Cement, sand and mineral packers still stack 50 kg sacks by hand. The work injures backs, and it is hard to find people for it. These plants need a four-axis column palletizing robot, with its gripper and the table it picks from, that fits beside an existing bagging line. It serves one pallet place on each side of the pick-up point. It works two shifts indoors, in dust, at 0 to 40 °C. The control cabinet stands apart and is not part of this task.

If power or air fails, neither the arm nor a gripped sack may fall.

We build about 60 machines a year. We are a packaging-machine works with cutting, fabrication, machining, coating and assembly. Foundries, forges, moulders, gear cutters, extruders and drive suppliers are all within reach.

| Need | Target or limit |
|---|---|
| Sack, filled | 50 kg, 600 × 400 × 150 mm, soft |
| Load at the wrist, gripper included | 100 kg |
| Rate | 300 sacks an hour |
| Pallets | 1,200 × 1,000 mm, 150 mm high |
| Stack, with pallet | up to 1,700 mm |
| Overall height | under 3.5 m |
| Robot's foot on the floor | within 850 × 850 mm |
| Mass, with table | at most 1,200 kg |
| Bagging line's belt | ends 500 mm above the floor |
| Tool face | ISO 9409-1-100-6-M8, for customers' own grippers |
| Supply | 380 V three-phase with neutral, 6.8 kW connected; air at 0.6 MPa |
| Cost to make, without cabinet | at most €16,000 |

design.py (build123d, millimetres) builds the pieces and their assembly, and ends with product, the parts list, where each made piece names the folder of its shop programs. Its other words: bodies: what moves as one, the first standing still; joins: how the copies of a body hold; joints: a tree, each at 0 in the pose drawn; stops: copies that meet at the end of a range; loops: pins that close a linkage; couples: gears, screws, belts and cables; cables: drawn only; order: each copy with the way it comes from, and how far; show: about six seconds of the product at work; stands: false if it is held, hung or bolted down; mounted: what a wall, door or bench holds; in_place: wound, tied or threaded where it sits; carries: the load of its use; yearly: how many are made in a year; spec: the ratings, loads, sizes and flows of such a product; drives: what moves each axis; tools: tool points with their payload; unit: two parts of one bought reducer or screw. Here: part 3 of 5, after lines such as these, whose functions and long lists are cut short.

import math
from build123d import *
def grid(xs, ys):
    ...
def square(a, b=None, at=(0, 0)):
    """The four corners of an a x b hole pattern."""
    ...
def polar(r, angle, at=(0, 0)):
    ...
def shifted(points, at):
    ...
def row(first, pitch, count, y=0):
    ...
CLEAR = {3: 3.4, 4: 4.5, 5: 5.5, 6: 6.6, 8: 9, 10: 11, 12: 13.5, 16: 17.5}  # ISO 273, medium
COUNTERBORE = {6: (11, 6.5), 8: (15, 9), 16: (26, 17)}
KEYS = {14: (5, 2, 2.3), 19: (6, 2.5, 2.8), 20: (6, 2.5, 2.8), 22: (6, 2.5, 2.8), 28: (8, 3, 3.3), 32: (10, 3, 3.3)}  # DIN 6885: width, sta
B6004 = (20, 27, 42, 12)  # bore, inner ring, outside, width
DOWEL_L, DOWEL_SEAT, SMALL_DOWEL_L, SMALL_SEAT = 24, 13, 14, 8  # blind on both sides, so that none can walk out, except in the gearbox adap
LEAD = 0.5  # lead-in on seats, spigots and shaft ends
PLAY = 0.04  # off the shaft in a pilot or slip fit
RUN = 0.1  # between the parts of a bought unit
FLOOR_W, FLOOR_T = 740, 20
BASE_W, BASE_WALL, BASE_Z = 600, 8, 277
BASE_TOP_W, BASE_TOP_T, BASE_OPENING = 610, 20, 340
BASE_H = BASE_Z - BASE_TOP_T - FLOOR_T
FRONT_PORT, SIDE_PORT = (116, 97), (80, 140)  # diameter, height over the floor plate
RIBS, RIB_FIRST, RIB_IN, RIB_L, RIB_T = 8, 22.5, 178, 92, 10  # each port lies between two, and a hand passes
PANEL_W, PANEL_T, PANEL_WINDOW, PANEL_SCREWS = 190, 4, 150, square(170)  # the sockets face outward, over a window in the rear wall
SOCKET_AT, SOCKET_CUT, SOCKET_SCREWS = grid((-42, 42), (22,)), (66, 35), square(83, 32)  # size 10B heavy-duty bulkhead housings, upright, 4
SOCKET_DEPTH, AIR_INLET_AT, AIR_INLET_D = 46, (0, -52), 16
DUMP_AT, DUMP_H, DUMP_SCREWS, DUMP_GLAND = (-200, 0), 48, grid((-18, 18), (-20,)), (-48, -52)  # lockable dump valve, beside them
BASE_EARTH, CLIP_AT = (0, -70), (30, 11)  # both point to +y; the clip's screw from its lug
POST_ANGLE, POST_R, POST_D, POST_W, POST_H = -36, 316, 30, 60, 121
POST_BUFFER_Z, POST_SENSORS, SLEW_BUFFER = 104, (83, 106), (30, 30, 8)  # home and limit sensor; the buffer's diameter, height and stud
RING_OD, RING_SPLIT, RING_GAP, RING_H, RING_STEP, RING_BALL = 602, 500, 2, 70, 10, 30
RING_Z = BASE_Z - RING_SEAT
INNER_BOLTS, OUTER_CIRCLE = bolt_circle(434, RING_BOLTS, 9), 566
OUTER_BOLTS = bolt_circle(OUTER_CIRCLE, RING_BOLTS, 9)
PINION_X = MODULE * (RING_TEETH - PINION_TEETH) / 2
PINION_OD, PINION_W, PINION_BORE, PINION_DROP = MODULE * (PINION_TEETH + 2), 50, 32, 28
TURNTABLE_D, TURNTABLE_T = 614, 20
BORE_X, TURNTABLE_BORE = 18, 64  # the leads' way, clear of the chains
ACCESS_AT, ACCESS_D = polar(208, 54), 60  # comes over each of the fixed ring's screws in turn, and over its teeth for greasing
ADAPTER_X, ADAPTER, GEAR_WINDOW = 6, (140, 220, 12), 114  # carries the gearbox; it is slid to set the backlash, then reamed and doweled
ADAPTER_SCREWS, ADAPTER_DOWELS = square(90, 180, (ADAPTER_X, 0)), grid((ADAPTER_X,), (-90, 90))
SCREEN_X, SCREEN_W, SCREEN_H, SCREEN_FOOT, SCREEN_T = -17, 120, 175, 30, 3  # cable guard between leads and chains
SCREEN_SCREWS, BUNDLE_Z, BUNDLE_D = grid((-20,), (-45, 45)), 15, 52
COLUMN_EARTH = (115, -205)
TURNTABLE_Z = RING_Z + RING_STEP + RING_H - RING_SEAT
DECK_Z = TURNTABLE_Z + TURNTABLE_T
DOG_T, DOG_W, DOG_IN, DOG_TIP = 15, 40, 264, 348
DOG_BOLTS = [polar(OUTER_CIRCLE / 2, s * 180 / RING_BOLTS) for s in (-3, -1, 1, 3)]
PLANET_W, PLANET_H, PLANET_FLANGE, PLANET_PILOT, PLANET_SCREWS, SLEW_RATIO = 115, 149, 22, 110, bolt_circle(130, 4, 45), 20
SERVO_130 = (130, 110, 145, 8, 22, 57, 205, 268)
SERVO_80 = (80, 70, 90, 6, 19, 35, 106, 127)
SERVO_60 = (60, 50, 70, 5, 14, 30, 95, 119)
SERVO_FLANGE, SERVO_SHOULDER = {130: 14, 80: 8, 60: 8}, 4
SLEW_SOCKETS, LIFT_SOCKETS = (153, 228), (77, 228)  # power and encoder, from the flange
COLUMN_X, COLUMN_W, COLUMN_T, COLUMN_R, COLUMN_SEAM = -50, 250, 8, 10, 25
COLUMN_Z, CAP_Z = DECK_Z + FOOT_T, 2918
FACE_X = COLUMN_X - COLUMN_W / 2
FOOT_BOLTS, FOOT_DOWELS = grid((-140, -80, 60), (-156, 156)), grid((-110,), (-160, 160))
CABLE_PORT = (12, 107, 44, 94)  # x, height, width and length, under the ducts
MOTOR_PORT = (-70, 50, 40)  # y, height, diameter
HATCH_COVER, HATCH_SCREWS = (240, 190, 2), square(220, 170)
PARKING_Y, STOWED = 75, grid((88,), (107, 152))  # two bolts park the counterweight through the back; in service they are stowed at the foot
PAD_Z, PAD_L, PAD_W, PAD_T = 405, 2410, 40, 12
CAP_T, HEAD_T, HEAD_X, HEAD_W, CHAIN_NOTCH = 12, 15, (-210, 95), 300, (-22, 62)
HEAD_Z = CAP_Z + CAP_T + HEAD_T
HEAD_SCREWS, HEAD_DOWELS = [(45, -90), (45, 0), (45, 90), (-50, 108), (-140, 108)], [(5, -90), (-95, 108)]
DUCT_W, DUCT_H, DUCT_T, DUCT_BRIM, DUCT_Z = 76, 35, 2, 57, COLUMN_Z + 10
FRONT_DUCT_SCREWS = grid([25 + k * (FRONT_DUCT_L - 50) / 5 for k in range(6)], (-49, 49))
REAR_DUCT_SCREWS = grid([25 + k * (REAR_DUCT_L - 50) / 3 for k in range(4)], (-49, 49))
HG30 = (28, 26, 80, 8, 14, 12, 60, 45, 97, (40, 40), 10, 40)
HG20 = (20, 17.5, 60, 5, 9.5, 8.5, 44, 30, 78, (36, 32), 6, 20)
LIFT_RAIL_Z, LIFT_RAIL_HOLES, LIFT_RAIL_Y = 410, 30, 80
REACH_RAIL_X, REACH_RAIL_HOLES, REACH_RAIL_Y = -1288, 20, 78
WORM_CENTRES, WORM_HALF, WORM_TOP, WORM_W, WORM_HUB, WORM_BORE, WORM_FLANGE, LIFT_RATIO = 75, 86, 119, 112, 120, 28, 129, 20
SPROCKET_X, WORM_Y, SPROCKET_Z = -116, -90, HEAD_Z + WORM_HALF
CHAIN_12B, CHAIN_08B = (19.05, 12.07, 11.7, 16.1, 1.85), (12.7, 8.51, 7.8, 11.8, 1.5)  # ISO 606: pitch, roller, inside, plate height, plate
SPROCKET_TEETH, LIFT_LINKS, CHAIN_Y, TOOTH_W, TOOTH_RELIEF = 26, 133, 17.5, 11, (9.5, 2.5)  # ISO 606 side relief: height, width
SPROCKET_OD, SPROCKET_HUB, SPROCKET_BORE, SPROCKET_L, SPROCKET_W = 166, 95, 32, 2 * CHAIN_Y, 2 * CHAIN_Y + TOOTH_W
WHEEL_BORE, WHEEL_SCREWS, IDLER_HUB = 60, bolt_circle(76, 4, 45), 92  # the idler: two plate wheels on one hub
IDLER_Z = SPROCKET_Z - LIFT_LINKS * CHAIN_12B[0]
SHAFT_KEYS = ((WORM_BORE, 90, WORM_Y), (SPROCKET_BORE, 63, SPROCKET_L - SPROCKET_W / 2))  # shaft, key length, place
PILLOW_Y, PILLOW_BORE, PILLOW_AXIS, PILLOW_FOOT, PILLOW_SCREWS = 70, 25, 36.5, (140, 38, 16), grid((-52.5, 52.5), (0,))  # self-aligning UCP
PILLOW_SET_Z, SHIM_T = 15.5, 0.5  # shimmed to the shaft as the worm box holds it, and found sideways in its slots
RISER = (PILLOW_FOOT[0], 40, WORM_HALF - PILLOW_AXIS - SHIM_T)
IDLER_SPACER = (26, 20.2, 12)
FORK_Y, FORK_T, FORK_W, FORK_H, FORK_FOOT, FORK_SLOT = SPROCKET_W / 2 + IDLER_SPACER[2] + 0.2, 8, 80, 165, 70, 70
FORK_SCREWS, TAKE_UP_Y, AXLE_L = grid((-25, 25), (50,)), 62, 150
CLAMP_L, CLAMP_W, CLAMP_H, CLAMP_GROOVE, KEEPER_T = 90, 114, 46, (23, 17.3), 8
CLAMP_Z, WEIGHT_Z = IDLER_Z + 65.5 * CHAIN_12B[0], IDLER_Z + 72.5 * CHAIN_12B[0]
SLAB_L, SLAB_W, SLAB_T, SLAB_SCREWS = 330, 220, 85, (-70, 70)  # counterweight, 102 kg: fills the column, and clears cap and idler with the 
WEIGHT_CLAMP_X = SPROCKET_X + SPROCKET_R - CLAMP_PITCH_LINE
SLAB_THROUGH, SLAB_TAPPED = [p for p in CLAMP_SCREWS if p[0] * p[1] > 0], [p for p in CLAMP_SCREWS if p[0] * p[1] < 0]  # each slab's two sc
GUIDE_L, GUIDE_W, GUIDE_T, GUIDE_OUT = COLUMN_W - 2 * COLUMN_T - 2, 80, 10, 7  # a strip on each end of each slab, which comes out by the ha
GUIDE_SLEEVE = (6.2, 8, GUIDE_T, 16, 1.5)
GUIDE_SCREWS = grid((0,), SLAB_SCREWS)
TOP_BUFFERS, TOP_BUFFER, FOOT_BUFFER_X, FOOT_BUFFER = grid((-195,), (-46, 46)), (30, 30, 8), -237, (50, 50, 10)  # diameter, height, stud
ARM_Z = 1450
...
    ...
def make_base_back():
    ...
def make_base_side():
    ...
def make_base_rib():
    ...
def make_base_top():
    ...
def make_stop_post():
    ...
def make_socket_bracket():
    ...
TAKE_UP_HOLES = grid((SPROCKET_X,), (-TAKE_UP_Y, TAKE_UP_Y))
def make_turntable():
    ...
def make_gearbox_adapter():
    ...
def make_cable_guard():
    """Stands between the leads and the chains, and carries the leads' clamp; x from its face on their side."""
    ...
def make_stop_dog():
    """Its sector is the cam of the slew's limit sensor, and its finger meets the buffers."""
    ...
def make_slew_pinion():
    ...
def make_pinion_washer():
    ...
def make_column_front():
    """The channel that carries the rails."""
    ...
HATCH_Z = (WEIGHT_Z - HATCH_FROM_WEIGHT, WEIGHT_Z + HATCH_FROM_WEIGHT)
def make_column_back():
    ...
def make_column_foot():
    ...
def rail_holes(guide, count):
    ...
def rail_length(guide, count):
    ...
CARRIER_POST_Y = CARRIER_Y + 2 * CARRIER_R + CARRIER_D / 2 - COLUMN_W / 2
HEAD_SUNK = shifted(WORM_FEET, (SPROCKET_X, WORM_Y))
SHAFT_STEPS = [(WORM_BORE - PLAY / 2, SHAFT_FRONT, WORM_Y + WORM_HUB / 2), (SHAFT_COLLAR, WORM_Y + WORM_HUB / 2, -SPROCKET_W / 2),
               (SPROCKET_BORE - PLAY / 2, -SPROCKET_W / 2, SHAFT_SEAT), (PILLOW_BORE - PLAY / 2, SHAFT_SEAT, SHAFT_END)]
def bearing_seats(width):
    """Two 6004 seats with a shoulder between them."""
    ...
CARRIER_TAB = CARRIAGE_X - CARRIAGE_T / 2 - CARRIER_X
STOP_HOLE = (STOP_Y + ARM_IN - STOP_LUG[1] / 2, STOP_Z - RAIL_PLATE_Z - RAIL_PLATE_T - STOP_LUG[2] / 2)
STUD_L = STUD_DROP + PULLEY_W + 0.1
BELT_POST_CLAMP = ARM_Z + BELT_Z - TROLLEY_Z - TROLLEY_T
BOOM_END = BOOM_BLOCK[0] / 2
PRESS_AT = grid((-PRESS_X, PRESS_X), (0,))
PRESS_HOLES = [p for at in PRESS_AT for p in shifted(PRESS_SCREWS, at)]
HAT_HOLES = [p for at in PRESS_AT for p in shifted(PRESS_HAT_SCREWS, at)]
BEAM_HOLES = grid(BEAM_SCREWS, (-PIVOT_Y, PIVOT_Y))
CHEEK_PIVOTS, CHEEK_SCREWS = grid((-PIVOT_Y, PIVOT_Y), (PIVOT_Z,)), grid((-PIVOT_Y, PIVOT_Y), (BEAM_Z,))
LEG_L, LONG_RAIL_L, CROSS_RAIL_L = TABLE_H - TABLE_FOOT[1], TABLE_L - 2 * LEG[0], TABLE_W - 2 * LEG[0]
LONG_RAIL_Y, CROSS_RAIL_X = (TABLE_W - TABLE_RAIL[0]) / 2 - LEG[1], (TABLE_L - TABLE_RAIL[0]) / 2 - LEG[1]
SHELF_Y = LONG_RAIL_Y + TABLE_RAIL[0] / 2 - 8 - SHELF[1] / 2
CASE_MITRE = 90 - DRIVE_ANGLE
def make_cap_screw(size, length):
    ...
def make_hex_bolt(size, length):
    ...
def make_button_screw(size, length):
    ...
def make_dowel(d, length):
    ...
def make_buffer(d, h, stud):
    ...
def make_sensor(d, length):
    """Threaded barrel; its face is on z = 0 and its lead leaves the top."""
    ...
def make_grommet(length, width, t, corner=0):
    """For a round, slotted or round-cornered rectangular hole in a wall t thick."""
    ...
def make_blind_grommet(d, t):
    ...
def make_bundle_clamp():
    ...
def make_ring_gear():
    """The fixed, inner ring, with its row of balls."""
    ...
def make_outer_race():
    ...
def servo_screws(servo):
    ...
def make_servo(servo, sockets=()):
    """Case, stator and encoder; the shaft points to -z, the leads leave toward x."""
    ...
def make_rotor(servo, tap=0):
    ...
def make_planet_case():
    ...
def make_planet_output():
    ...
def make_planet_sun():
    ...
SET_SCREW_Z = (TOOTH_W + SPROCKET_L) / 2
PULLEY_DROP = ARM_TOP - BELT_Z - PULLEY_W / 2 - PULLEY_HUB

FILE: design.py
def make_bevel_output():
    end = -PULLEY_DROP - PULLEY_HUB - PULLEY_W + 1
    with BuildPart() as shaft:
        barrel(25, -PULLEY_DROP, 81)
        barrel(64, 20 + RUN, 32)
        keyed_shaft(PULLEY_BORE, end, -PULLEY_DROP)
        holes([(0, 0)], 6, end, end + 18)
    return shaft.part


def make_bevel_input():
    with BuildPart() as pinion:
        barrel(30, 14, BEVEL_FLANGE - 6)
        barrel(42, 36, 43)  # its bearing
        keyed_bore(SERVO_80[4], BEVEL_FLANGE, BEVEL_FLANGE - SERVO_80[5] - 1)
    return pinion.part


def flanged_teeth():
    with BuildSketch() as teeth:
        Circle(PULLEY_OD / 2)
        with PolarLocations(PULLEY_OD / 2 - 0.9, PULLEY_TEETH):
            Circle(2.6, mode=CUT)
    extrude(teeth.sketch, PULLEY_W / 2, both=True)
    for side in (-1, 1):
        barrel(PULLEY_RIM[0], side * PULLEY_W / 2, side * (PULLEY_W / 2 - PULLEY_RIM[1]))


def make_belt_pulley():
    with BuildPart() as pulley:
        flanged_teeth()
        barrel(42, 0, PULLEY_W / 2 + PULLEY_HUB)
        keyed_bore(PULLEY_BORE, PULLEY_W, -PULLEY_W)
    return pulley.part


def make_belt_idler():
    with BuildPart() as pulley:
        flanged_teeth()
        bearing_seats(PULLEY_W)
    return pulley.part


def make_belt():
    with BuildPart() as belt:
        with BuildSketch():
            SlotCenterToCenter(BELT_IDLER_X - PULLEY_X, PULLEY_OD + 2 * BELT_T)
            SlotCenterToCenter(BELT_IDLER_X - PULLEY_X, PULLEY_OD, mode=CUT)
        extrude(amount=BELT_W / 2, both=True)
    return belt.part


def make_belt_clamp():
    return make_plate(*BELT_CLAMP, through=[(BELT_CLAMP_SCREWS, CLEAR[6])])


def make_wave_case():
    """Circular spline and the outer ring of the crossed-roller bearing; hangs from z = 0."""
    with BuildPart() as case:
        revolve(section([(102, 4), (WAVE_PILOT - PLAY, 4), (WAVE_PILOT - PLAY, 0), (WAVE_OD, 0), (WAVE_OD, -WAVE_FLANGE), (WAVE_BODY, -WAVE_FLANGE), (WAVE_BODY, 2 - WAVE_H),
                         (104 + RUN, 2 - WAVE_H), (104 + RUN, -59), (116, -53), (104 + RUN, -47), (104 + RUN, -38), (102, -38)], (1,)), Axis.Z)
        holes(WAVE_SCREWS, CLEAR[8], 0, -WAVE_FLANGE)
    return case.part


def make_flexspline():
    """With the bearing's inner ring; the generator's screw goes in through its middle."""
    with BuildPart() as cup:
        revolve(section([(24, -42), (94, -42), (94, -16 - RUN), (100, -16 - RUN), (100, 0), (101.6, 0), (101.6, -39), (104, -39), (104, -47), (116 - RUN, -53), (104, -59),
                         (104, -WAVE_H), (24, -WAVE_H)]), Axis.Z)
        holes([(0, 0)], WAVE_RECESS, -WAVE_H, SPIGOT_H + 1 - WAVE_H, lead=LEAD)
        holes(WAVE_OUTPUT_SCREWS, 10, -WAVE_H, 20 - WAVE_H)
    return cup.part


def make_wave_generator():
    with BuildPart() as cam:
        barrel(99.8, -16, -1)
        holes([(0, 0)], 60, -16, GENERATOR_Z[0])
        barrel(32, *GENERATOR_Z)
        keyed_bore(SERVO_60[4], *GENERATOR_Z)
    return cam.part


def rail_section(guide, grow=0):
    w, h = guide[0] / 2 + grow, guide[1]
    half = [(w, 0), (w, 0.35 * h + grow), (w - 3, 0.48 * h + grow), (w - 3, 0.6 * h - grow), (w, 0.73 * h - grow), (w, h - 1.5), (w - 1.5, h + grow)]
    with BuildSketch(Plane.YZ) as outline:
        Polygon(*half, *[(-y, z) for y, z in half[::-1]], align=None)
    return outline.sketch


def make_rail(guide, count):
    h, _, screw, sink, deep = guide[1:6]
    with BuildPart() as rail:
        extrude(rail_section(guide), rail_length(guide, count), dir=EAST)
        holes(rail_holes(guide, count), screw + 1, h, 0)
        holes(rail_holes(guide, count), sink, h, h - deep)
    return rail.part


def make_guide_block(guide):
    w, h, length, pattern, deep = guide[6:11]
    with BuildPart() as runner:
        block(12 - length / 2, length / 2 - 12, -w / 2, w / 2, 0.15 * h, h)
        block(-length / 2, length / 2, 1 - w / 2, w / 2 - 1, 0.15 * h, h - 1)  # end caps with wipers
        extrude(rail_section(guide, RUN / 2), length, both=True, mode=CUT)
        holes(square(*pattern), guide[3], h, h - deep)
    return runner.part


def make_rail_clamp():
    """Springs shut it on the lift rail, and air by either of its two ports opens it."""
    length, w, h = RAIL_CLAMP
    out, port = RAIL_CLAMP_PORT
    with BuildPart() as clamp:
        block(-length / 2, length / 2, -w / 2, w / 2, 8, h)
        block(-length / 2, length / 2, -28, 28, h, HG30[7])  # adapter plate, clear of the carriage's shoulder
        barrel(11, -out, out, [(0, port)], Plane.XZ)
        extrude(rail_section(HG30, RUN / 2), length, both=True, mode=CUT)
        holes(square(*HG30[9]), 8, HG30[7], HG30[7] - HG30[10])
    return clamp.part


def make_chain(chain, teeth, links):
    """An endless roller chain round two equal sprockets, the first at the origin, the second links pitches along x."""
    pitch, roller, inside, high, plate = chain
    r, span = pitch / 2 / math.sin(math.pi / teeth), links * pitch
    bend = lambda start, x: [polar(r, start + 360 * k / teeth, (x, 0)) for k in range(teeth // 2)]
    pins = [*row(0, pitch, links, -r), *bend(-90, span), *row(span, -pitch, links, r), *bend(90, 0)]
    pairs = [(Vector(a), Vector(b)) for a, b in zip(pins, pins[1:] + pins[:1])]
    places = [Pos((a + b) / 2) * Rot(0, 0, math.degrees(math.atan2((b - a).Y, (b - a).X))) for a, b in pairs]
    with BuildPart() as link:
        with BuildSketch():
            SlotCenterToCenter(pitch, high)
        extrude(amount=plate / 2, both=True)
    with BuildPart() as loop:
        with Locations(*[at * Pos(0, 0, side * (inside / 2 + plate * (0.5 + k % 2))) for k, at in enumerate(places) for side in (-1, 1)]):
            add(link.part)
        barrel(roller, -inside / 2, inside / 2, pins)
    return loop.part


def make_socket():
    with BuildPart() as socket:
        with BuildSketch():
            RectangleRounded(93, 43, 4)
        extrude(amount=4)
        block(-36, 36, -20, 20, 0, 28)
        block(-32, 32, -17, 17, -SOCKET_DEPTH, 0)
        block(-29, 29, -17, 17, 10 - SOCKET_DEPTH, -22, CUT)  # the grip frame behind the contacts clamps the leads
        block(-33, 33, -17, 17, 14, 28, CUT)
        with Locations((0, 0, 14)), GridLocations(8, 9, 8, 3):
            Cylinder(1.25, 10, align=STANDING)
        holes(SOCKET_SCREWS, CLEAR[4], 4, 0)
    return socket.part


def make_air_inlet():
    with BuildPart() as fitting:
        barrel(AIR_INLET_D, -16, 0)
        barrel(14, 0, 28)
        with BuildSketch():
            RegularPolygon(9.5, 6, major_radius=False)
        extrude(amount=8)
        holes([(0, 0)], 10, 28, -16)
    return fitting.part


DUMP_PORT = (42, 8, DUMP_H / 2)


def make_dump_valve():
    """Its back lies on z = 0; air comes in from -x."""
    upright = Plane.XZ.shift_origin((0, 0, DUMP_H / 2))
    with BuildPart() as valve:
        block(-25, 25, -30, 30, 0, DUMP_H)
        block(-15, 15, 30, 66, 8, DUMP_H - 8)  # coil and pressure switch
        barrel(12, -66, -80, plane=upright)  # their keyed M12 socket
        barrel(20, 30, 70, plane=upright)  # silencer
        barrel(16, -DUMP_PORT[0], DUMP_PORT[0], [DUMP_PORT[1:]], Plane.YZ)
        barrel(34, DUMP_H, DUMP_H + 12, [(0, 8)])
        block(-4, 4, -9, 25, DUMP_H, DUMP_H + 28)  # knob, with an eye for a padlock
        holes([(8, DUMP_H + 20)], 7, 4, -4, Plane.YZ)
        holes(DUMP_SCREWS, CLEAR[5], DUMP_H, 0)
    return valve.part


def make_carrier_end():
    """Its back lies on z = 0; the leads pass along y."""
    with BuildPart() as end:
        block(-CARRIER_W / 2, CARRIER_W / 2, -CARRIER_END_L / 2, CARRIER_END_L / 2, 0, CARRIER_D)
        block(CARRIER_EARS[0] - 10, CARRIER_EARS[1] + 10, -15, 15, 0, 4)
        block(3 - CARRIER_W / 2, CARRIER_W / 2 - 3, -CARRIER_END_L / 2, CARRIER_END_L / 2, 3, CARRIER_D - 3, CUT)
        holes(grid(CARRIER_EARS, (0,)), CLEAR[6], 4, 0)
    return end.part


def make_conduit_end():
    with BuildPart() as fitting:
        with BuildSketch():
            RectangleRounded(72, 72, 8)
        extrude(amount=6)
        revolve(section([(0, 0), (64, 0), (64, 26), (69, 28), (69, 50), (62, 58), (0, 58)]), Axis.Z)
        holes([(0, 0)], CONDUIT_BORE, 58, 0)
        holes([(0, 0)], CONDUIT_D + 1, 58, 30)
        holes(CONDUIT_SCREWS, CLEAR[5], 6, 0)
    return fitting.part


REGULATOR_OUT = 46


def make_regulator():
    """Its back lies on z = 0, its knob points to y."""
    upright = Plane.XZ.shift_origin((0, 0, REGULATOR_OUT))
    with BuildPart() as unit:
        block(-20, 20, -10, 10, 0, 30)
        block(-20, 20, -24, 20, REGULATOR_OUT - 20, REGULATOR_OUT + 20)
        barrel(30, -20, -42, plane=upright)
        barrel(38, -42, -84, plane=upright)  # knob
        barrel(36, 24, 112, plane=upright)  # bowl
        barrel(12, 112, 132, plane=upright)  # drain
        barrel(16, 0, 36, [(8, REGULATOR_OUT)], Plane.YZ)  # push-in ports
        barrel(14, REGULATOR_OUT, REGULATOR_OUT + 32, [(-12, 12)])
        barrel(16, REGULATOR_OUT, REGULATOR_OUT + 30, [(0, -14)])  # gauge
        holes(REGULATOR_SCREWS, CLEAR[4], REGULATOR_OUT + 20, 0)
    return unit.part


def make_push_button():
    with BuildPart() as button:
        revolve(section([(0, -40), (22, -40), (22, 0), (46, 0), (46, 9), (42, 12), (20, 12), (20, 15), (0, 15)]), Axis.Z)
    return button.part


def make_bush(bore, d, length, flange, t):
    with BuildPart() as bush:
        revolve(section([(bore, -length), (d, -length), (d, 0), (flange, 0), (flange, t), (bore, t)], (1, 5)), Axis.Z)
    return bush.part


def make_ram_barrel():
    """Along z from the tail pin; the ports and the reed switch are toward -x."""
    d, eye, (rear, nose) = RAM_D, RAM_EYE / 2, RAM_PORTS
    with BuildPart() as ram:
        barrel(RAM_EYE_D, -eye, eye, plane=Plane.YZ)
        block(-eye, eye, -RAM_EYE_D / 2, RAM_EYE_D / 2, 0, 30)
        revolve(section([(0, 26), (d, 26), (d, 58), (d - 2, 58), (d - 2, 190), (d, 190), (d, 226), (42, 226), (42, 250), (0, 250)]), Axis.Z)
        barrel(20, 0, -RAM_BOSS, [(0, rear)], Plane.YZ)
        barrel(15, 0, -RAM_ELBOW, [(0, nose)], Plane.YZ)  # push-in tee
        block(-d / 2 - 6, 2 - d / 2, -4, 4, 146, 172)
        holes([(0, rear)], G_QUARTER[0], -RAM_BOSS, G_QUARTER[2] + 3 - RAM_BOSS, Plane.YZ)
        for side in (-1, 1):
            holes([(0, 0)], TAIL_PIN, side * eye, 0, Plane.YZ, lead=1)
        holes([(0, 0)], RAM_BORE, 70, 90 + JAW_STROKE)
        holes([(0, 0)], 20 + RUN, 250, 90)
    return ram.part


def make_ram_rod():
    with BuildPart() as rod:
        barrel(RAM_BORE - RUN, 70, 90)
        barrel(20, 80, RAM_L - 22)
        barrel(RAM_EYE_D, -RAM_EYE / 2, RAM_EYE / 2, [(0, RAM_L)], Plane.YZ)
        block(-RAM_EYE / 2, RAM_EYE / 2, -12, 12, RAM_L - 46, RAM_L)
        holes([(0, RAM_L)], RAM_PIN, RAM_EYE / 2, -RAM_EYE / 2, Plane.YZ)
    return rod.part


CHECK_PORT = (22, 0, 22)


def make_check_valve():
    """Screwed straight into the port; its banjo points the hose to x, and its bleed button to y."""
    d, _, length = G_QUARTER
    with BuildPart() as valve:
        revolve(section([(0, -length), (d, -length), (d, 0), (20, 0), (20, 32), (0, 32)], (1, 4)), Axis.Z)
        barrel(13, 0, CHECK_PORT[0], [CHECK_PORT[1:]], Plane.YZ)
        barrel(8, 0, 18, [(0, 8)], Plane.YZ)  # pilot
        barrel(7, -14, 14, [(0, CHECK_PORT[2])], Plane.XZ)
    return valve.part


def make_press_barrel():
    with BuildPart() as ram:
        with BuildSketch():
            RectangleRounded(47, 47, 6)
            with GridLocations(14, 47, 2, 2):
                Rectangle(5, 6, mode=CUT)
        extrude(amount=PRESS_STROKE + 44)
        barrel(11, 0, 38, grid((0,), PRESS_PORTS), Plane.XZ)
        holes(PRESS_SCREWS, 6, 0, 17)
        holes([(0, 0)], 32, 20, PRESS_STROKE + 32)
        holes([(0, 0)], 12 + RUN, 0, 25)
    return ram.part


def make_press_rod():
    with BuildPart() as rod:
        barrel(32 - RUN, PRESS_STROKE + 20, PRESS_STROKE + 32)
        barrel(12, -PRESS_ROD, PRESS_STROKE + 25)
        holes([(0, 0)], 8, -PRESS_ROD, 16 - PRESS_ROD)
    return rod.part


def make_valve_block():
    """A manifold with two upright valves: jaws and hold-down."""
    with BuildPart() as valves:
        block(-42, 42, -6, 22, 0, 92)
        for x in (-17, 17):
            block(x - 14, x + 14, -32, -6, 8, 78)
            block(x - 11, x + 11, -30, -4, 78, 114)  # coil
            barrel(12, 30, 42, [(x, 28), (x, 54)], Plane.XZ)
        barrel(15, -56, 0, [(8, 76)], Plane.YZ)  # supply
        barrel(14, 0, 60, [(8, 76)], Plane.YZ)  # silencer
        holes(VALVE_SCREWS, 5, 0, 12)
    return valves.part


def make_roller():
    """Tube, bearings and two 08B sprockets; along z, the table's y."""
    teeth = sprocket_outline(CHAIN_08B, ROLLER_TEETH, 30.9)
    with BuildPart() as roller:
        barrel(ROLLER_D, 4 - SIDE_Y, ROLLER_END)
        barrel(ROLLER_HUB, 0, SIDE_Y - 10)
        for z in ROLLER_ROWS:
            extrude(Pos(0, 0, z) * teeth, 3.6, both=True)
        holes([(0, 0)], 15 + RUN, SIDE_Y, -SIDE_Y)
        holes([(0, 0)], ROLLER_D - 4, 20 - SIDE_Y, ROLLER_END - 16)
    return roller.part


def make_roller_axle():
    with BuildPart() as axle:
        barrel(15, -SIDE_Y, SIDE_Y)
        for z in (20 + RUN - SIDE_Y, ROLLER_END - 20 - RUN):
            barrel(20, z, z + 4)
        for end in (-1, 1):
            holes([(0, 0)], 8, end * SIDE_Y, end * (SIDE_Y - 20))
    return axle.part


def make_gearmotor():
    """Foot on z = 0, shaft toward y."""
    shaft = Plane.XZ.shift_origin((0, 0, GEARMOTOR_H))
    with BuildPart() as motor:
        block(-78, 78, -55, 55, 0, 16)
        block(-50, 50, -50, 50, 0, 50)
        barrel(118, -62, 60, plane=shaft)
        barrel(128, 60, 270, plane=shaft)
        block(-110, -55, -190, -110, 40, 105)  # terminal box
        holes(GEARMOTOR_FEET, 8, 0, 16)
        holes([(0, 0)], 18 + RUN, -62, 20, shaft)
        holes([(0, 0)], 80, -30, 0, shaft)
    return motor.part


def make_gearmotor_shaft():
    with BuildPart() as shaft:
        end = ROLLER_ROWS[0] - GEARMOTOR_Y
        barrel(18, -19, end + 4)
        barrel(78, RUN, 30 - RUN)
        barrel(36, end - 20, end)
        extrude(Pos(0, 0, end) * sprocket_outline(CHAIN_08B, ROLLER_TEETH, 30.9), 3.6, both=True)
    return shaft.part


# ======== Places


def place(x, y, z, up, along=None):
    """Puts a piece's z on up and its x on along."""
    return Plane((x, y, z), x_dir=along or (UP if up[0] else EAST), z_dir=up).location


def front(x, y, z):
    return place(x, y, z, SOUTH)


def back(x, y, z):
    return place(x, y, z, NORTH, WEST)


def side(x, y, z):
    return place(x, y, z, EAST, NORTH)


def face(x, y, z):
    return place(x, y, z, WEST)


def on(frame, points, z=0):
    return [frame * Pos(x, y, z) for x, y in points]


def under(frame, points, z=0):
    return [frame * Pos(x, y, z) * Rot(180, 0, 0) for x, y in points]


def both(at, about=Pos()):
    """A place, and the same half a turn further."""
    return [about * Rot(0, 0, a) * at for a in (0, 180)]


O = [(0, 0)]
WALL_Z = FLOOR_T + BASE_H / 2
PANEL = back(0, BASE_W / 2, WALL_Z)
DUMP, AIR_INLET = PANEL * Pos(*DUMP_AT), PANEL * Pos(*AIR_INLET_AT, PANEL_T)
POST = Rot(0, 0, POST_ANGLE) * Pos(POST_R + POST_D / 2, 0, BASE_Z)
SLEW_SENSORS = [POST * side(TURNTABLE_D / 2 + 2 - POST_R - POST_D / 2, 0, z) for z in POST_SENSORS]
DOG = Rot(0, 0, POST_ANGLE + 180) * Pos(0, 0, DECK_Z)
DOG_HOLES = [(DOG * Pos(*p)).position for p in DOG_BOLTS]
SCREEN, BUNDLE = Pos(SCREEN_X, 0, DECK_Z), Pos(BORE_X, 0, DECK_Z + BUNDLE_Z)
PLANET = Pos(PINION_X, 0, DECK_Z + ADAPTER[2])
SLEW_MOTOR = PLANET * Pos(0, 0, PLANET_H)
PINION = PLANET * Pos(0, 0, -PINION_DROP - PINION_W)
COLUMN = Pos(COLUMN_X, 0, COLUMN_Z)
HATCHES = [place(COLUMN_X + COLUMN_W / 2, 0, z, EAST) for z in HATCH_Z]
LIFT_RAILS = [face(FACE_X - PAD_T, y, LIFT_RAIL_Z) for y in (-LIFT_RAIL_Y, LIFT_RAIL_Y)]
FRONT_DUCT, REAR_DUCT = place(0, -COLUMN_W / 2, DUCT_Z, SOUTH, UP), place(0, COLUMN_W / 2, DUCT_Z, NORTH, UP)
CARRIER_POST = Pos(0, COLUMN_W / 2, CARRIER_FIXED_Z)

CARRIER_ENDS = [CARRIER_POST * front(CARRIER_X, CARRIER_POST_Y, 0), back(CARRIER_X, CARRIER_Y - CARRIER_D / 2, CARRIER_MOVING_Z)]
HEAD = Pos(0, 0, CAP_Z + CAP_T)
WORM_BOX = front(SPROCKET_X, WORM_Y, SPROCKET_Z)
LIFT_MOTOR = place(SPROCKET_X + WORM_FLANGE, WORM_Y, SPROCKET_Z + WORM_CENTRES, EAST, DOWN)
SHAFT, IDLER = place(SPROCKET_X, 0, SPROCKET_Z, NORTH), place(SPROCKET_X, 0, IDLER_Z, NORTH)
SPROCKET_ROWS = (-SPROCKET_W / 2, SPROCKET_W / 2 - TOOTH_W)
PILLOW, RISER_AT = back(SPROCKET_X, PILLOW_Y, SPROCKET_Z), Pos(SPROCKET_X, PILLOW_Y, HEAD_Z)
PILLOW_SEATS = on(RISER_AT, PILLOW_SCREWS, RISER[2] + SHIM_T + PILLOW_FOOT[2])
FORKS = both(Pos(0, FORK_Y, 0), Pos(SPROCKET_X, 0, DECK_Z))
CLAMPS = [place(WEIGHT_CLAMP_X, 0, WEIGHT_Z, EAST), place(CARRIAGE_X, 0, CLAMP_Z, EAST)]
SLABS = [place(WEIGHT_CLAMP_X, 0, WEIGHT_Z, WEST), place(WEIGHT_CLAMP_X + CLAMP_H, 0, WEIGHT_Z, EAST)]
WEIGHT = Pos(COLUMN_X, 0, WEIGHT_Z)
GUIDES = [slab * place(end[0] * SLAB_L / 2, 0, SLAB_T / 2, end) for end in (WEST, EAST) for slab in SLABS]
GUIDE_SEATS = [at for guide in GUIDES for at in on(guide, GUIDE_SCREWS, GUIDE_T)]
CARRIAGE, ROOT, ARM = face(CARRIAGE_X, 0, ARM_Z), face(ROOT_X + ROOT_T, 0, ARM_Z), Pos(ROOT_X, 0, ARM_Z)
ARM_ROOF = ARM * Pos(0, 0, ARM_TOP)
COVERS = [ARM * back(x, ARM_W / 2, WINDOW_Z) for x in WINDOWS]
STOP_OUT, STOP_IN = BELT_POST_X - BELT_POST_W / 2 - REACH_OUT - ROOT_X, BELT_POST_X + BELT_POST_W / 2 - REACH_IN - ROOT_X
ABSORBERS = [ARM * place(x, STOP_Y, STOP_Z, tail) for x, tail in ((STOP_OUT, WEST), (STOP_IN, EAST))]
REGULATOR = ARM * front(REGULATOR_AT[0], ROOT_EDGE, REGULATOR_AT[1])
REACH_RAILS = [ARM * place(REACH_RAIL_X, y, RAIL_PLATE_Z + RAIL_SEAT, DOWN) for y in (-REACH_RAIL_Y, REACH_RAIL_Y)]
BEVEL = ARM_ROOF * Pos(PULLEY_X, 0)
REACH_MOTOR = BEVEL * side(BEVEL_FLANGE, 0, BEVEL_AXIS)
PULLEY, BELT_IDLER, STUD = ARM * Pos(PULLEY_X, 0, BELT_Z), ARM * Pos(BELT_IDLER_X, 0, BELT_Z), ARM_ROOF * Pos(BELT_IDLER_X, 0, -ARM_TOP_T)
JACK_X = STUD_FLANGE[0] / 2 + JACK_GAP
BOX = ARM_ROOF * Pos(*BOX_AT, BOX_T)
BOX_BACK, LID_BACK = BOX * front(0, BOX_D / 2, 0), BOX * front(0, -BOX_D / 2, 0)
IO_BOARD = BOX_BACK * Pos(0, BOARD_Z, STANDOFF_L)
TROLLEY, HAND = Pos(-REACH, 0, TROLLEY_Z), Pos(-REACH, 0, TOOL_Z)
WRIST_MOTOR = TROLLEY * Pos(0, 0, TROLLEY_T)
NECK = HAND * Pos(0, 0, FLANGE_T)
TROLLEY_CLIPS = [TROLLEY * place(*at, 0, DOWN) * Rot(0, 0, turn) for at, turn in LEAD_CLIPS]
BELT_POST = TROLLEY * Pos(BELT_POST_X, BELT_POST_Y, TROLLEY_T)
BELT_GRIP = BELT_POST * back(0, BELT_POST_T / 2 + BELT_T, BELT_POST_CLAMP)
BOOM_TOP = TROLLEY * Pos(*BOOM_BLOCK_AT, -BOOM_BLOCK[2])
CONDUIT_FOOT = ARM_ROOF * Pos(*CONDUIT_AT)
CONDUIT_ENDS = [CONDUIT_FOOT * Pos(0, 0, CONDUIT_PLATE[2]), BOOM_TOP * Pos(BOOM_END + BOOM_CONDUIT, 0)]
CHEEKS = both(side(BEAM_L / 2, 0, 0), HAND)
JAWS = both(Pos(0, -PIVOT_Y, PIVOT_Z) * Rot(-JAW_SWING, 0, 0), HAND)
CRANKS, LEVERS = [jaw * side(LEVER_X, 0, 0) for jaw in JAWS], [jaw * side(-LEVER_X - LEVER_T, 0, 0) for jaw in JAWS]
RAMS = both(front(RAM_X, RAM_TAIL_Y, RAM_Z), HAND)
CHECK_VALVES = [ram * place(-RAM_BOSS, 0, RAM_PORTS[0], WEST, NORTH) for ram in RAMS]
PRESS_FACE = PRESS_Z - PRESS_ROD - PRESS_PLATE[3]
TAILS = [cheek * Pos(RAM_TAIL_Y, RAM_Z, CHEEK_T) for cheek in CHEEKS]
VALVES = HAND * Pos(*VALVES_AT)
TABLE = Pos(*TABLE_AT) * Rot(0, 0, TABLE_TURN)
LEGS = square(TABLE_L - LEG[0], TABLE_W - LEG[0])
RAIL_Z = (TABLE_FOOT[1] + TABLE_RAIL[1] / 2, TABLE_H - TABLE_RAIL[1] / 2)
NEAR_SIDE, FAR_SIDE = TABLE * front(0, -SIDE_Y, TABLE_H), TABLE * front(0, SIDE_Y + SIDE_T, TABLE_H)
AXLES = grid(ROLLER_X, (ROLLER_Z - TABLE_H,))
ROLLER_PLACES = [TABLE * place(x, 0, ROLLER_Z, NORTH, UP) for x in ROLLER_X]
GEARMOTOR = TABLE * Pos(GEARMOTOR_X, GEARMOTOR_Y, SHELF_Z + SHELF[2])
GEARMOTOR_SHAFT = GEARMOTOR * place(0, 0, GEARMOTOR_H, NORTH, UP)
DRIVE_RUN = GEARMOTOR_SHAFT * Pos(0, 0, ROLLER_ROWS[0] - GEARMOTOR_Y) * Rot(0, 0, CASE_MITRE)
SHELF_AT = TABLE * Pos(GEARMOTOR_X, SHELF_Y, SHELF_Z)
TABLE_SENSOR = NEAR_SIDE * Pos(ROLLER_X[-2], STRIP_SENSOR_Z, -2)
SLEW_PLUGS = [SLEW_MOTOR * side(SERVO_130[0] / 2 + 6, 0, z) * Rot(0, 0, turn) for z, turn in zip(SLEW_SOCKETS, (-90, -150))]
LIFT_PLUGS = [LIFT_MOTOR * side(SERVO_130[0] / 2 + 6, 0, z) * Rot(0, 0, -90) for z in LIFT_SOCKETS]
SOCKETS = [PANEL * Pos(x, y, PANEL_T) * Rot(0, 0, 90) for x, y in SOCKET_AT]
EARTHS = [place(*BASE_EARTH, FLOOR_T, UP, NORTH), place(*COLUMN_EARTH, DECK_Z, UP, NORTH), BOX * Pos(*BOX_EARTH), TROLLEY * place(*TROLLEY_EARTH, 0, DOWN),
          SHELF_AT * place(*SHELF_EARTH, SHELF[2], UP, SOUTH)]

AT = {
    "Floor plate": [Pos()],
    "Base front": [front(0, BASE_WALL - BASE_W / 2, WALL_Z)],
    "Base back": on(PANEL, O, -BASE_WALL),
    "Base side": both(side(BASE_W / 2 - BASE_WALL, 0, WALL_Z)),
    "Base rib": [Rot(0, 0, RIB_FIRST + 360 * k / RIBS) * front(RIB_IN + RIB_L / 2, RIB_T / 2, WALL_Z) for k in range(RIBS)],
    "Base top": [Pos(0, 0, BASE_Z - BASE_TOP_T)],
    "Stop post": [POST],
    "Slew buffer": both(front(0, -POST_W / 2, POST_BUFFER_Z), POST),
    "Slew home sensor": SLEW_SENSORS[:1],
    "Slew limit sensor": SLEW_SENSORS[1:],
    "Socket bracket": [PANEL],
    "Socket bracket screw": on(PANEL, PANEL_SCREWS, PANEL_T),
    "Socket": SOCKETS,
    "Socket screw": [at for socket in SOCKETS for at in on(socket, SOCKET_SCREWS, 4)],
    "Air inlet": [AIR_INLET],
    "Dump valve": [DUMP],
    "Dump valve screw": on(DUMP, DUMP_SCREWS, DUMP_H),
    "Base grommet": both(side(BASE_W / 2 - BASE_WALL, 0, FLOOR_T + SIDE_PORT[1])),
    "Ring gear": [Pos(0, 0, RING_Z)],
    "Ring gear screw": on(Pos(), INNER_BOLTS, RING_Z + RING_H - COUNTERBORE[16][1]),
    "Outer race": [Pos(0, 0, RING_Z + RING_STEP)],
    "Turntable": [Pos(0, 0, TURNTABLE_Z)],
    "Turntable bolt": on(Pos(), [p for p in OUTER_BOLTS if all(math.dist(p, (h.X, h.Y)) > 1 for h in DOG_HOLES)], DECK_Z),
    "Turntable grommet": [Pos(BORE_X, 0, TURNTABLE_Z)],
    "Access plug": [Pos(*ACCESS_AT, TURNTABLE_Z)],
    "Cable guard": [SCREEN],
    "Cable guard screw": on(SCREEN, SCREEN_SCREWS, SCREEN_T),
    "Bundle clamp": [BUNDLE],
    "Bundle clamp screw": [SCREEN * face(-SCREEN_T, 0, BUNDLE_Z)],
    "Stop dog": [DOG],
    "Dog bolt": on(DOG, DOG_BOLTS, DOG_T),
    "Slew gearbox": [PLANET],
    "Slew gearbox output": [PLANET],
    "Slew gearbox sun": [PLANET],
    "Slew gearbox screw": under(PLANET, PLANET_SCREWS, -ADAPTER[2]),
    "Gearbox adapter": on(PLANET, O, -ADAPTER[2]),
    "Adapter screw": on(PLANET, ADAPTER_SCREWS),
    "Adapter dowel": on(PLANET, ADAPTER_DOWELS, -ADAPTER[2] - SMALL_SEAT),
    "Slew pinion": [PINION],
    "Pinion washer": under(PINION, O),
    "Pinion screw": under(PINION, O, -6),
    "Slew motor": [SLEW_MOTOR],
    "Slew rotor": [SLEW_MOTOR],
    "Slew motor screw": on(SLEW_MOTOR, servo_screws(SERVO_130), SERVO_FLANGE[130]),
    "Column foot": [Pos(0, 0, DECK_Z)],
    "Foot bolt": on(Pos(), FOOT_BOLTS, COLUMN_Z),
    "Foot dowel": on(Pos(), FOOT_DOWELS, DECK_Z - DOWEL_SEAT),
    "Column front": [COLUMN],
    "Column back": [COLUMN],
    "Duct grommet": [place(CABLE_PORT[0], out[1] * (COLUMN_W / 2 - COLUMN_T), COLUMN_Z + CABLE_PORT[1], out, UP) for out in (SOUTH, NORTH)],
    "Motor grommet": [COLUMN * side(COLUMN_W / 2 - COLUMN_T, *MOTOR_PORT[:2])],
    "Column cover": HATCHES,
    "Parking bolt": [COLUMN * side(COLUMN_W / 2, y, z) for y, z in STOWED],
    "Rail pad": [face(FACE_X, y, PAD_Z) for y in (-LIFT_RAIL_Y, LIFT_RAIL_Y)],
    "Limit cam": [place(CAM_X, COLUMN_W / 2, z + CAM[2] / 2, NORTH, UP) for z in CAM_Z],
    "Column cap": [Pos(0, 0, CAP_Z)],
    "Lift rail": LIFT_RAILS,
    "Lift rail screw": [at for rail in LIFT_RAILS for at in on(rail, rail_holes(HG30, LIFT_RAIL_HOLES), HG30[1] - HG30[5])],
    "Top buffer": under(Pos(), TOP_BUFFERS, CAP_Z),
    "Foot buffer": [Pos(FOOT_BUFFER_X, 0, COLUMN_Z)],
    "Front duct": [FRONT_DUCT],
    "Rear duct": [REAR_DUCT],
    "Duct screw": [*on(FRONT_DUCT, FRONT_DUCT_SCREWS, DUCT_T), *on(REAR_DUCT, REAR_DUCT_SCREWS, DUCT_T)],
    "Carrier post": [CARRIER_POST],
    "Carrier post screw": [CARRIER_POST * back(x, CARRIER_POST_T, z) for x, z in CARRIER_POST_SCREWS],
    "Carrier end": CARRIER_ENDS,
    "Carrier end screw": on(CARRIER_ENDS[0], grid(CARRIER_EARS, (0,)), 4),
    "Carrier spacer": on(CARRIER_ENDS[1], grid(CARRIER_EARS, (0,)), -CARRIER_SPACER[2]),
    "Carrier spacer screw": on(CARRIER_ENDS[1], grid(CARRIER_EARS, (0,)), 4),
    "Head plate": [HEAD],
    "Head plate screw": on(HEAD, HEAD_SCREWS, HEAD_T),
    "Head dowel": on(HEAD, HEAD_DOWELS, -SMALL_SEAT),
    "Head sunk screw": under(HEAD, HEAD_SUNK),
    "Worm box": [WORM_BOX],
    "Worm wheel": [WORM_BOX],
    "Worm": [LIFT_MOTOR * Pos(0, 0, -WORM_FLANGE)],
    "Lift motor": [LIFT_MOTOR],
    "Lift rotor": [LIFT_MOTOR],
    "Lift motor screw": on(LIFT_MOTOR, servo_screws(SERVO_130), SERVO_FLANGE[130]),
    "Motor plug": [*SLEW_PLUGS, *LIFT_PLUGS],
    "Head shaft": [SHAFT],
    "Wheel key": on(SHAFT, O, SHAFT_KEYS[0][2]),
    "Sprocket key": on(SHAFT, O, SHAFT_KEYS[1][2]),
    "Drive sprocket": [SHAFT * Pos(0, 0, z) for z in SPROCKET_ROWS],
    "Sprocket set screw": [SHAFT * side(SPROCKET_BORE / 2 + KEYS[SPROCKET_BORE][1] + 16, 0, z + SET_SCREW_Z) for z in SPROCKET_ROWS],
    "Shaft washer": under(SHAFT, O, WORM_Y - WORM_HUB / 2),
    "Shaft screw": under(SHAFT, O, WORM_Y - WORM_HUB / 2 - 5),
    "Head bearing inner": [PILLOW],
    "Head bearing outer": [PILLOW],
    "Bearing set screw": [PILLOW * Rot(0, 0, turn) * side(SHAFT_STEPS[-1][0] / 2 + 6, 0, PILLOW_SET_Z) for turn in (0, 90)],
    "Bearing block": [RISER_AT],
    "Bearing shim": on(RISER_AT, O, RISER[2]),
    "Bearing washer": PILLOW_SEATS,
    "Bearing bolt": [seat * Pos(0, 0, 2) for seat in PILLOW_SEATS],
    "Idler bracket": FORKS,
    "Idler bracket screw": [at for fork in FORKS for at in on(fork, FORK_SCREWS, FORK_T)],
    "Idler axle": [IDLER],
    "Idler hub": [IDLER],
    "Idler sprocket": [IDLER * Pos(0, 0, z) for z in SPROCKET_ROWS],
    "Idler sprocket screw": [*under(IDLER, WHEEL_SCREWS, -SPROCKET_W / 2), *on(IDLER, WHEEL_SCREWS, SPROCKET_W / 2)],
    "Idler spacer": [*on(IDLER, O, SPROCKET_W / 2), *under(IDLER, O, -SPROCKET_W / 2), *on(BELT_IDLER, O, -IDLER_SPACER[2] / 2)],
    "Idler bearing inner": [at * Pos(0, 0, z) for at, w in ((IDLER, SPROCKET_W), (BELT_IDLER, PULLEY_W)) for z in (-w / 2, w / 2 - B6004[3])],
    "Take-up screw": under(Pos(), TAKE_UP_HOLES, TURNTABLE_Z),
    "Lift chain": [place(SPROCKET_X, y, IDLER_Z, NORTH, UP) for y in (-CHAIN_Y, CHAIN_Y)],
    "Chain clamp": CLAMPS,
    "Weight slab": SLABS,
    "Weight bolt": [at for slab in SLABS for at in on(slab, SLAB_THROUGH, SLAB_T - COUNTERBORE[8][1])],
    "Weight guide": GUIDES,
    "Guide sleeve": GUIDE_SEATS,
    "Guide screw": [at * Pos(0, 0, GUIDE_SLEEVE[4]) for at in GUIDE_SEATS],
    "Lift block": on(CARRIAGE, LIFT_BLOCKS, -HG30[7]),
    "Rail clamp": on(CARRIAGE, RAIL_CLAMPS, -HG30[7]),
    "Lift block screw": on(CARRIAGE, LIFT_BLOCK_SCREWS, CARRIAGE_T - COUNTERBORE[8][1]),
    "Carriage plate": [CARRIAGE],
    "Chain keeper": on(CLAMPS[1], O, CLAMP_H),
    "Keeper screw": on(CARRIAGE, CARRIAGE_CLAMP_SCREWS, CARRIAGE_T - COUNTERBORE[8][1]),
    "Carrier plate": [front(CARRIER_X, CARRIAGE_W / 2 + CARRIER_T, CARRIER_MOVING_Z)],
    "Carrier plate screw": [back(CARRIER_X + CARRIER_TAB, CARRIAGE_W / 2 + CARRIER_T, z) for z in CARRIER_PLATE_SCREWS],
    "Lift limit sensor": [back(CAM_X, COLUMN_W / 2 + CAM[1] + 2, CARRIER_MOVING_Z)],
    "Root plate": [ROOT],
    "Root screw": on(ROOT, ROOT_BOLTS, ROOT_T),
    "Root dowel": on(ROOT, ROOT_DOWELS, -DOWEL_SEAT),
    "Arm top": on(ARM_ROOF, O, -ARM_TOP_T),
    "Rail plate": on(ARM, O, RAIL_PLATE_Z),
    "Near wall": [ARM * front(-ARM_L / 2, -ARM_IN, 0)],
    "Far wall": [ARM * front(-ARM_L / 2, ARM_W / 2, 0)],
    "Arm nose": [ARM * Pos(-ARM_L, 0)],
    "Stop lug": [ARM * side(x, STOP_LUG[1] / 2 - ARM_IN, STOP_Z - STOP_HOLE[1]) for x in (STOP_OUT - ABSORBER_OUT - STOP_LUG[0], STOP_IN + ABSORBER_OUT)],
    "Reach buffer": ABSORBERS,
    "Absorber nut": [absorber * Pos(0, 0, ABSORBER_OUT - 8) for absorber in ABSORBERS],
    "Jack lug": [STUD * side(JACK_X, 0, -JACK_LUG[2] / 2)],
    "Jack screw": [STUD * side(JACK_X + JACK_LUG[0], 0, -STUD_FLANGE[1] / 2 - 1)],
    "Side tube": [ARM * Pos(SIDE_TUBE_X + SIDE_TUBE_L / 2, ROOT_EDGE - SIDE_TUBE[0] / 2, SIDE_TUBE_Z)],
    "Side shield": [ARM * front(0, ROOT_EDGE + SHIELD_T, 0)],
    "Filter-regulator": [REGULATOR],
    "Regulator screw": on(REGULATOR, REGULATOR_SCREWS, REGULATOR_OUT + 20),
    "Service cover": COVERS,
    "Cover screw": [at for covers, screws in ((COVERS, COVER_SCREWS), (HATCHES, HATCH_SCREWS)) for cover in covers for at in on(cover, screws, COVER[2])],
    "Reach rail": REACH_RAILS,
    "Reach rail screw": [at for rail in REACH_RAILS for at in on(rail, rail_holes(HG20, REACH_RAIL_HOLES), HG20[1] - HG20[5])],
    "Reach gearbox": [BEVEL],
    "Reach gearbox output": [BEVEL],
    "Reach gearbox input": on(REACH_MOTOR, O, -BEVEL_FLANGE),
    "Reach gearbox screw": under(BEVEL, BEVEL_SCREWS, -ARM_TOP_T),
    "Reach motor": [REACH_MOTOR],
    "Reach rotor": [REACH_MOTOR],
    "Reach motor screw": on(REACH_MOTOR, servo_screws(SERVO_80), SERVO_FLANGE[80]),
    "Belt pulley": [PULLEY],
    "Pulley washer": [*under(PULLEY, O, -PULLEY_W / 2), *under(STUD, O, -STUD_L)],
    "Pulley screw": [*under(PULLEY, O, -PULLEY_W / 2 - 4), *under(STUD, O, -STUD_L - 4)],
    "Idler stud": [STUD],
    "Stud washer": on(STUD, O, ARM_TOP_T),
    "Stud bolt": on(STUD, O, ARM_TOP_T + 2),
    "Belt idler": [BELT_IDLER],
    "Belt": [ARM * Pos((PULLEY_X + BELT_IDLER_X) / 2, 0, BELT_Z)],
    "Reach home sensor": on(ARM_ROOF, [REACH_HOME], -ARM_TOP_T - 1),
    "Conduit plate": [CONDUIT_FOOT],
    "Conduit plate screw": on(CONDUIT_FOOT, CONDUIT_PLATE_SCREWS, CONDUIT_PLATE[2]),
    "Conduit end": CONDUIT_ENDS,
    "Conduit end screw": on(CONDUIT_ENDS[0], CONDUIT_SCREWS, 6),
    "Conduit bolt": on(CONDUIT_ENDS[1], CONDUIT_SCREWS, 6),
    "Conduit nut": under(CONDUIT_ENDS[1], CONDUIT_SCREWS, -BOOM[2]),
    "Cable gland": [*on(ARM_ROOF, ARM_GLANDS), *under(BOX_BACK, BOX_GLANDS), *under(ARM, HOSE_GLANDS, RAIL_PLATE_Z), *on(PANEL, [DUMP_GLAND], PANEL_T)],
    "Gland nut": [*on(BOX_BACK, BOX_GLANDS, BOX_T), *under(PANEL, [AIR_INLET_AT, DUMP_GLAND])],
    "Box floor": on(BOX, O, -BOX_T),
    "Box shell": [BOX],
    "Box lid": [BOX],
    "Box screw": [BOX * Pos(x, y, BOX_T * (y < 0)) for x, y in BOX_SCREWS],
    "Box grommet": on(BOX, [BOX_PORT[:2]], -BOX_T - ARM_TOP_T),
    "Lid nut": on(BOX_BACK, LID_SCREWS, BOX_T),
    "Lid screw": under(BOX_BACK, LID_SCREWS, -BOX_T),
    "Box pane": under(LID_BACK, [LID_WINDOW_AT]),
    "Pane stud": under(LID_BACK, shifted(PANE_SCREWS, LID_WINDOW_AT), BOX_T),
    "Pane nut": under(LID_BACK, shifted(PANE_SCREWS, LID_WINDOW_AT), -PANE[2]),
    "Release button": on(LID_BACK, [LID_BUTTON_AT], BOX_T),
    "Button nut": under(LID_BACK, [LID_BUTTON_AT]),
    "Standoff": on(IO_BOARD, BOARD_SCREWS, -STANDOFF_L),
    "IO board": [IO_BOARD],
    "Board screw": on(IO_BOARD, BOARD_SCREWS, BOARD[2]),
    "Reach block": under(TROLLEY, REACH_BLOCKS, TROLLEY_T + HG20[7]),
    "Reach block screw": under(TROLLEY, REACH_BLOCK_SCREWS),
    "Trolley": [TROLLEY],
    "Trolley grommet": on(TROLLEY, [TROLLEY_PORT]),
    "Lead clip": TROLLEY_CLIPS,
    "Lead clip screw": [clip * Pos(0, 0, 2) for clip in TROLLEY_CLIPS],
    "Belt post": [BELT_POST],
    "Belt post screw": under(BELT_POST, grid(BELT_POST_SCREWS, (0,)), -TROLLEY_T),
    "Belt clamp": [BELT_GRIP],
    "Belt clamp screw": on(BELT_GRIP, BELT_CLAMP_SCREWS, BELT_CLAMP[2]),
    "Boom block": [BOOM_TOP],
    "Conduit boom": [BOOM_TOP],
    "Boom screw": under(BOOM_TOP, BOOM_SCREWS, -BOOM[2]),
    "Wrist motor": [WRIST_MOTOR],
    "Wrist rotor": [WRIST_MOTOR],
    "Wrist motor screw": on(WRIST_MOTOR, servo_screws(SERVO_60), SERVO_FLANGE[60]),
    "Circular spline": [TROLLEY],
    "Flexspline": [TROLLEY],
    "Wave generator": on(WRIST_MOTOR, O, -TROLLEY_T),
    "Generator washer": under(TROLLEY, O, GENERATOR_Z[0]),
    "Generator screw": under(TROLLEY, O, GENERATOR_Z[0] - 2),
    "Wrist gear screw": under(TROLLEY, WAVE_SCREWS, -WAVE_FLANGE),
    "Wrist neck": [NECK],
    "Neck screw": under(NECK, WAVE_OUTPUT_SCREWS, NECK_L - NECK_WEB),
    "Wrist flange": [HAND],
    "Wrist flange screw": under(HAND, NECK_SCREWS, COUNTERBORE[6][1]),
    "Tool spigot": [HAND],
    "Tool dowel": on(HAND, TOOL_DOWEL, SMALL_SEAT - SMALL_DOWEL_L),
    "Tool screw": under(HAND, TOOL_SCREWS, -HAND_PLATE[2]),
    "Gripper plate": on(HAND, O, -HAND_PLATE[2]),
    "Gripper beam": on(HAND, grid((0,), (-PIVOT_Y, PIVOT_Y)), BEAM_Z),
    "Beam screw": on(HAND, BEAM_HOLES),
    "Gripper cheek": CHEEKS,
    "Cheek screw": [at for cheek in CHEEKS for at in on(cheek, CHEEK_SCREWS, CHEEK_T)],
    "Jaw bush": [at for cheek in CHEEKS for at in on(cheek, CHEEK_PIVOTS, CHEEK_T)],
    "Jaw bar": [jaw * side(0, 0, z) for jaw in JAWS for z in (0, -COMB_DROP)],
    "Jaw crank": CRANKS,
    "Jaw lever": LEVERS,
    "Lever set screw": [at * face(PLAY / 2 - JAW_BAR_D / 2 - 10, y, LEVER_T / 2) for pair in zip(CRANKS, LEVERS) for at in pair for y in (0, -COMB_DROP)],
    "Tine": [jaw * Pos(x, 0) for jaw in JAWS for x in TINE_X],
    "Tine set screw": [jaw * back(x, TINE_D / 2 + 6, z) for jaw in JAWS for z in (0, -COMB_DROP) for x in TINE_X],
    "Jaw cylinder": RAMS,
    "Jaw rod": RAMS,
    "Check valve": CHECK_VALVES,
    "Cylinder pivot": TAILS,
    "Tail washer": [tail * Pos(0, 0, TAIL_L) for tail in TAILS],
    "Tail screw": [tail * Pos(0, 0, TAIL_L + 2.5) for tail in TAILS],
    "Crank pin": [crank * Pos(*CRANK_PIN, LEVER_T) for crank in CRANKS],
    "Press bracket": on(HAND, PRESS_AT, PRESS_Z),
    "Press bracket screw": under(HAND, HAT_HOLES, -HAND_PLATE[2] - PRESS_HAT[3]),
    "Press cylinder": on(HAND, PRESS_AT, PRESS_Z),
    "Press rod": on(HAND, PRESS_AT, PRESS_Z),
    "Press cylinder screw": under(HAND, PRESS_HOLES, PRESS_Z - PRESS_HAT[3]),

    "Press plate": on(HAND, O, PRESS_FACE),
    "Press pad": on(HAND, O, PRESS_FACE - PRESS_PAD_T),
    "Press plate screw": under(HAND, PRESS_AT, PRESS_FACE),
    "Valve block": [VALVES],
    "Valve screw": under(VALVES, VALVE_SCREWS, -HAND_PLATE[2]),
    "Bag sensor": [*on(HAND, [BAG_SENSOR_AT], -30), TABLE_SENSOR],
    "Small sensor nut": [*[POST * side(POST_D / 2, 0, z) for z in POST_SENSORS], back(CAM_X, CARRIAGE_W / 2 + CARRIER_T, CARRIER_MOVING_Z), *on(ARM_ROOF, [REACH_HOME])],
    "Large sensor nut": [*on(HAND, [BAG_SENSOR_AT]), NEAR_SIDE * Pos(ROLLER_X[-2], STRIP_SENSOR_Z, SIDE_T + STRIP[2])],
    "Table leg": [TABLE * place(x, y, TABLE_FOOT[1] + LEG_L / 2, EAST) for x, y in LEGS],
    "Table foot": [TABLE * Pos(x + math.copysign(17, x), y) * Rot(0, 0, 180 * (x < 0)) for x, y in LEGS],
    "Lower rail": both(Pos(0, -LONG_RAIL_Y, RAIL_Z[0]), TABLE),
    "Upper rail": both(Pos(0, -LONG_RAIL_Y, RAIL_Z[1]), TABLE),
    "Cross rail": [at for z in RAIL_Z for at in both(Pos(-CROSS_RAIL_X, 0, z) * Rot(0, 0, 90), TABLE)],
    "Table side": [NEAR_SIDE, FAR_SIDE],
    "Table lip": [TABLE * place(-TABLE_L / 2, 0, LIP_Z, DOWN, SOUTH)],
    "End stop": [TABLE * side(TABLE_L / 2, 0, END_STOP[2] + END_STOP[0] / 2)],
    "Motor shelf": [SHELF_AT],
    "Chain case": [DRIVE_RUN],
    "Rivet nut": on(TABLE, PAN_SCREWS, TABLE_H),
    "Guard wall": [TABLE * Pos(0, 0, TABLE_H + PAN_T)],
    "Table pan": [TABLE * Pos(0, 0, TABLE_H)],
    "Pan screw": on(TABLE, PAN_SCREWS, TABLE_H + PAN_T),
    "Roller": ROLLER_PLACES,
    "Roller axle": ROLLER_PLACES,
    "Axle screw": [*on(NEAR_SIDE, AXLES, SIDE_T), *under(FAR_SIDE, AXLES)],
    "Roller chain": [TABLE * place(x, ROLLER_ROWS[k % 2], ROLLER_Z, NORTH) for k, x in enumerate(ROLLER_X[:-1])],
    "Table chain": [DRIVE_RUN],
    "Gearmotor": [GEARMOTOR],
    "Gearmotor shaft": [GEARMOTOR_SHAFT],
    "Gearmotor screw": under(GEARMOTOR, GEARMOTOR_FEET, -SHELF[2]),
    "Chain guard": [TABLE * Pos(0, SIDE_Y + SIDE_T, GUARD_Z)],
    "Guard screw": under(FAR_SIDE, GUARD_SCREWS, -GUARD_T),
    "Sensor strip": [NEAR_SIDE * Pos(ROLLER_X[-2], 0, SIDE_T)],
    "Strip screw": on(NEAR_SIDE, STRIP_SCREWS, SIDE_T + STRIP[2]),
    "Earth lug": EARTHS,
    "Earth screw": [lug * Pos(0, 0, 2) for lug in EARTHS],
    "Earth clip": [lug * Pos(*CLIP_AT) for lug in EARTHS[:2]],
    "Clip screw": [lug * Pos(*CLIP_AT, 2) for lug in EARTHS[:2]],
}
AT["Idler bearing outer"] = AT["Idler bearing inner"]


def copies(name, piece):
    return [at * piece for at in AT[name]]


if __name__ == "__main__":
    assembly = Compound(children=[
        *copies("Floor plate", make_floor_plate()),  # Floor plate
        *copies("Base front", make_base_front()),  # Base front
        *copies("Base back", make_base_back()),  # Base back
        *copies("Base side", make_base_side()),  # Base side
        *copies("Base rib", make_base_rib()),  # Base rib
        *copies("Base top", make_base_top()),  # Base top
        *copies("Stop post", make_stop_post()),  # Stop post
        *copies("Slew buffer", make_buffer(*SLEW_BUFFER)),  # Slew buffer
        *copies("Slew home sensor", make_sensor(12, 55)),  # Slew home sensor
        *copies("Slew limit sensor", make_sensor(12, 55)),  # Slew limit sensor
        *copies("Socket bracket", make_socket_bracket()),  # Socket bracket
        *copies("Socket bracket screw", make_cap_screw(6, 12)),  # Socket bracket screw
        *copies("Socket", make_socket()),  # Socket
        *copies("Socket screw", make_cap_screw(4, 8)),  # Socket screw
        *copies("Air inlet", make_air_inlet()),  # Air inlet
        *copies("Dump valve", make_dump_valve()),  # Dump valve
        *copies("Dump valve screw", make_cap_screw(5, 55)),  # Dump valve screw
        *copies("Base grommet", make_grommet(SIDE_PORT[0], SIDE_PORT[0], BASE_WALL)),  # Base grommet
        *copies("Ring gear", make_ring_gear()),  # Ring gear
        *copies("Ring gear screw", make_cap_screw(16, 70)),  # Ring gear screw
        *copies("Outer race", make_outer_race()),  # Outer race
        *copies("Turntable", make_turntable()),  # Turntable
        *copies("Turntable bolt", make_hex_bolt(16, 45)),  # Turntable bolt
        *copies("Turntable grommet", make_grommet(TURNTABLE_BORE, TURNTABLE_BORE, TURNTABLE_T)),  # Turntable grommet
        *copies("Access plug", make_blind_grommet(ACCESS_D, TURNTABLE_T)),  # Access plug
        *copies("Cable guard", make_cable_guard()),  # Cable guard
        *copies("Cable guard screw", make_cap_screw(5, 12)),  # Cable guard screw
        *copies("Bundle clamp", make_bundle_clamp()),  # Bundle clamp
        *copies("Bundle clamp screw", make_button_screw(6, 10)),  # Bundle clamp screw
        *copies("Stop dog", make_stop_dog()),  # Stop dog
        *copies("Dog bolt", make_hex_bolt(16, 60)),  # Dog bolt
        *copies("Slew gearbox", make_planet_case()),  # Slew gearbox
        *copies("Slew gearbox output", make_planet_output()),  # Slew gearbox output
        *copies("Slew gearbox sun", make_planet_sun()),  # Slew gearbox sun
        *copies("Slew gearbox screw", make_cap_screw(10, 30)),  # Slew gearbox screw
        *copies("Gearbox adapter", make_gearbox_adapter()),  # Gearbox adapter
        *copies("Adapter screw", make_cap_screw(12, 30)),  # Adapter screw
        *copies("Adapter dowel", make_dowel(8, 20)),  # Adapter dowel
        *copies("Slew pinion", make_slew_pinion()),  # Slew pinion
        *copies("Pinion washer", make_pinion_washer()),  # Pinion washer
        *copies("Pinion screw", make_cap_screw(12, 30)),  # Pinion screw
        *copies("Slew motor", make_servo(SERVO_130, SLEW_SOCKETS)),  # Slew motor
        *copies("Slew rotor", make_rotor(SERVO_130)),  # Slew rotor
        *copies("Slew motor screw", make_cap_screw(8, 25)),  # Slew motor screw
        *copies("Column foot", make_column_foot()),  # Column foot
        *copies("Foot bolt", make_hex_bolt(16, 40)),  # Foot bolt
        *copies("Foot dowel", make_dowel(12, DOWEL_L)),  # Foot dowel
        *copies("Column front", make_column_front()),  # Column front
        *copies("Column back", make_column_back()),  # Column back
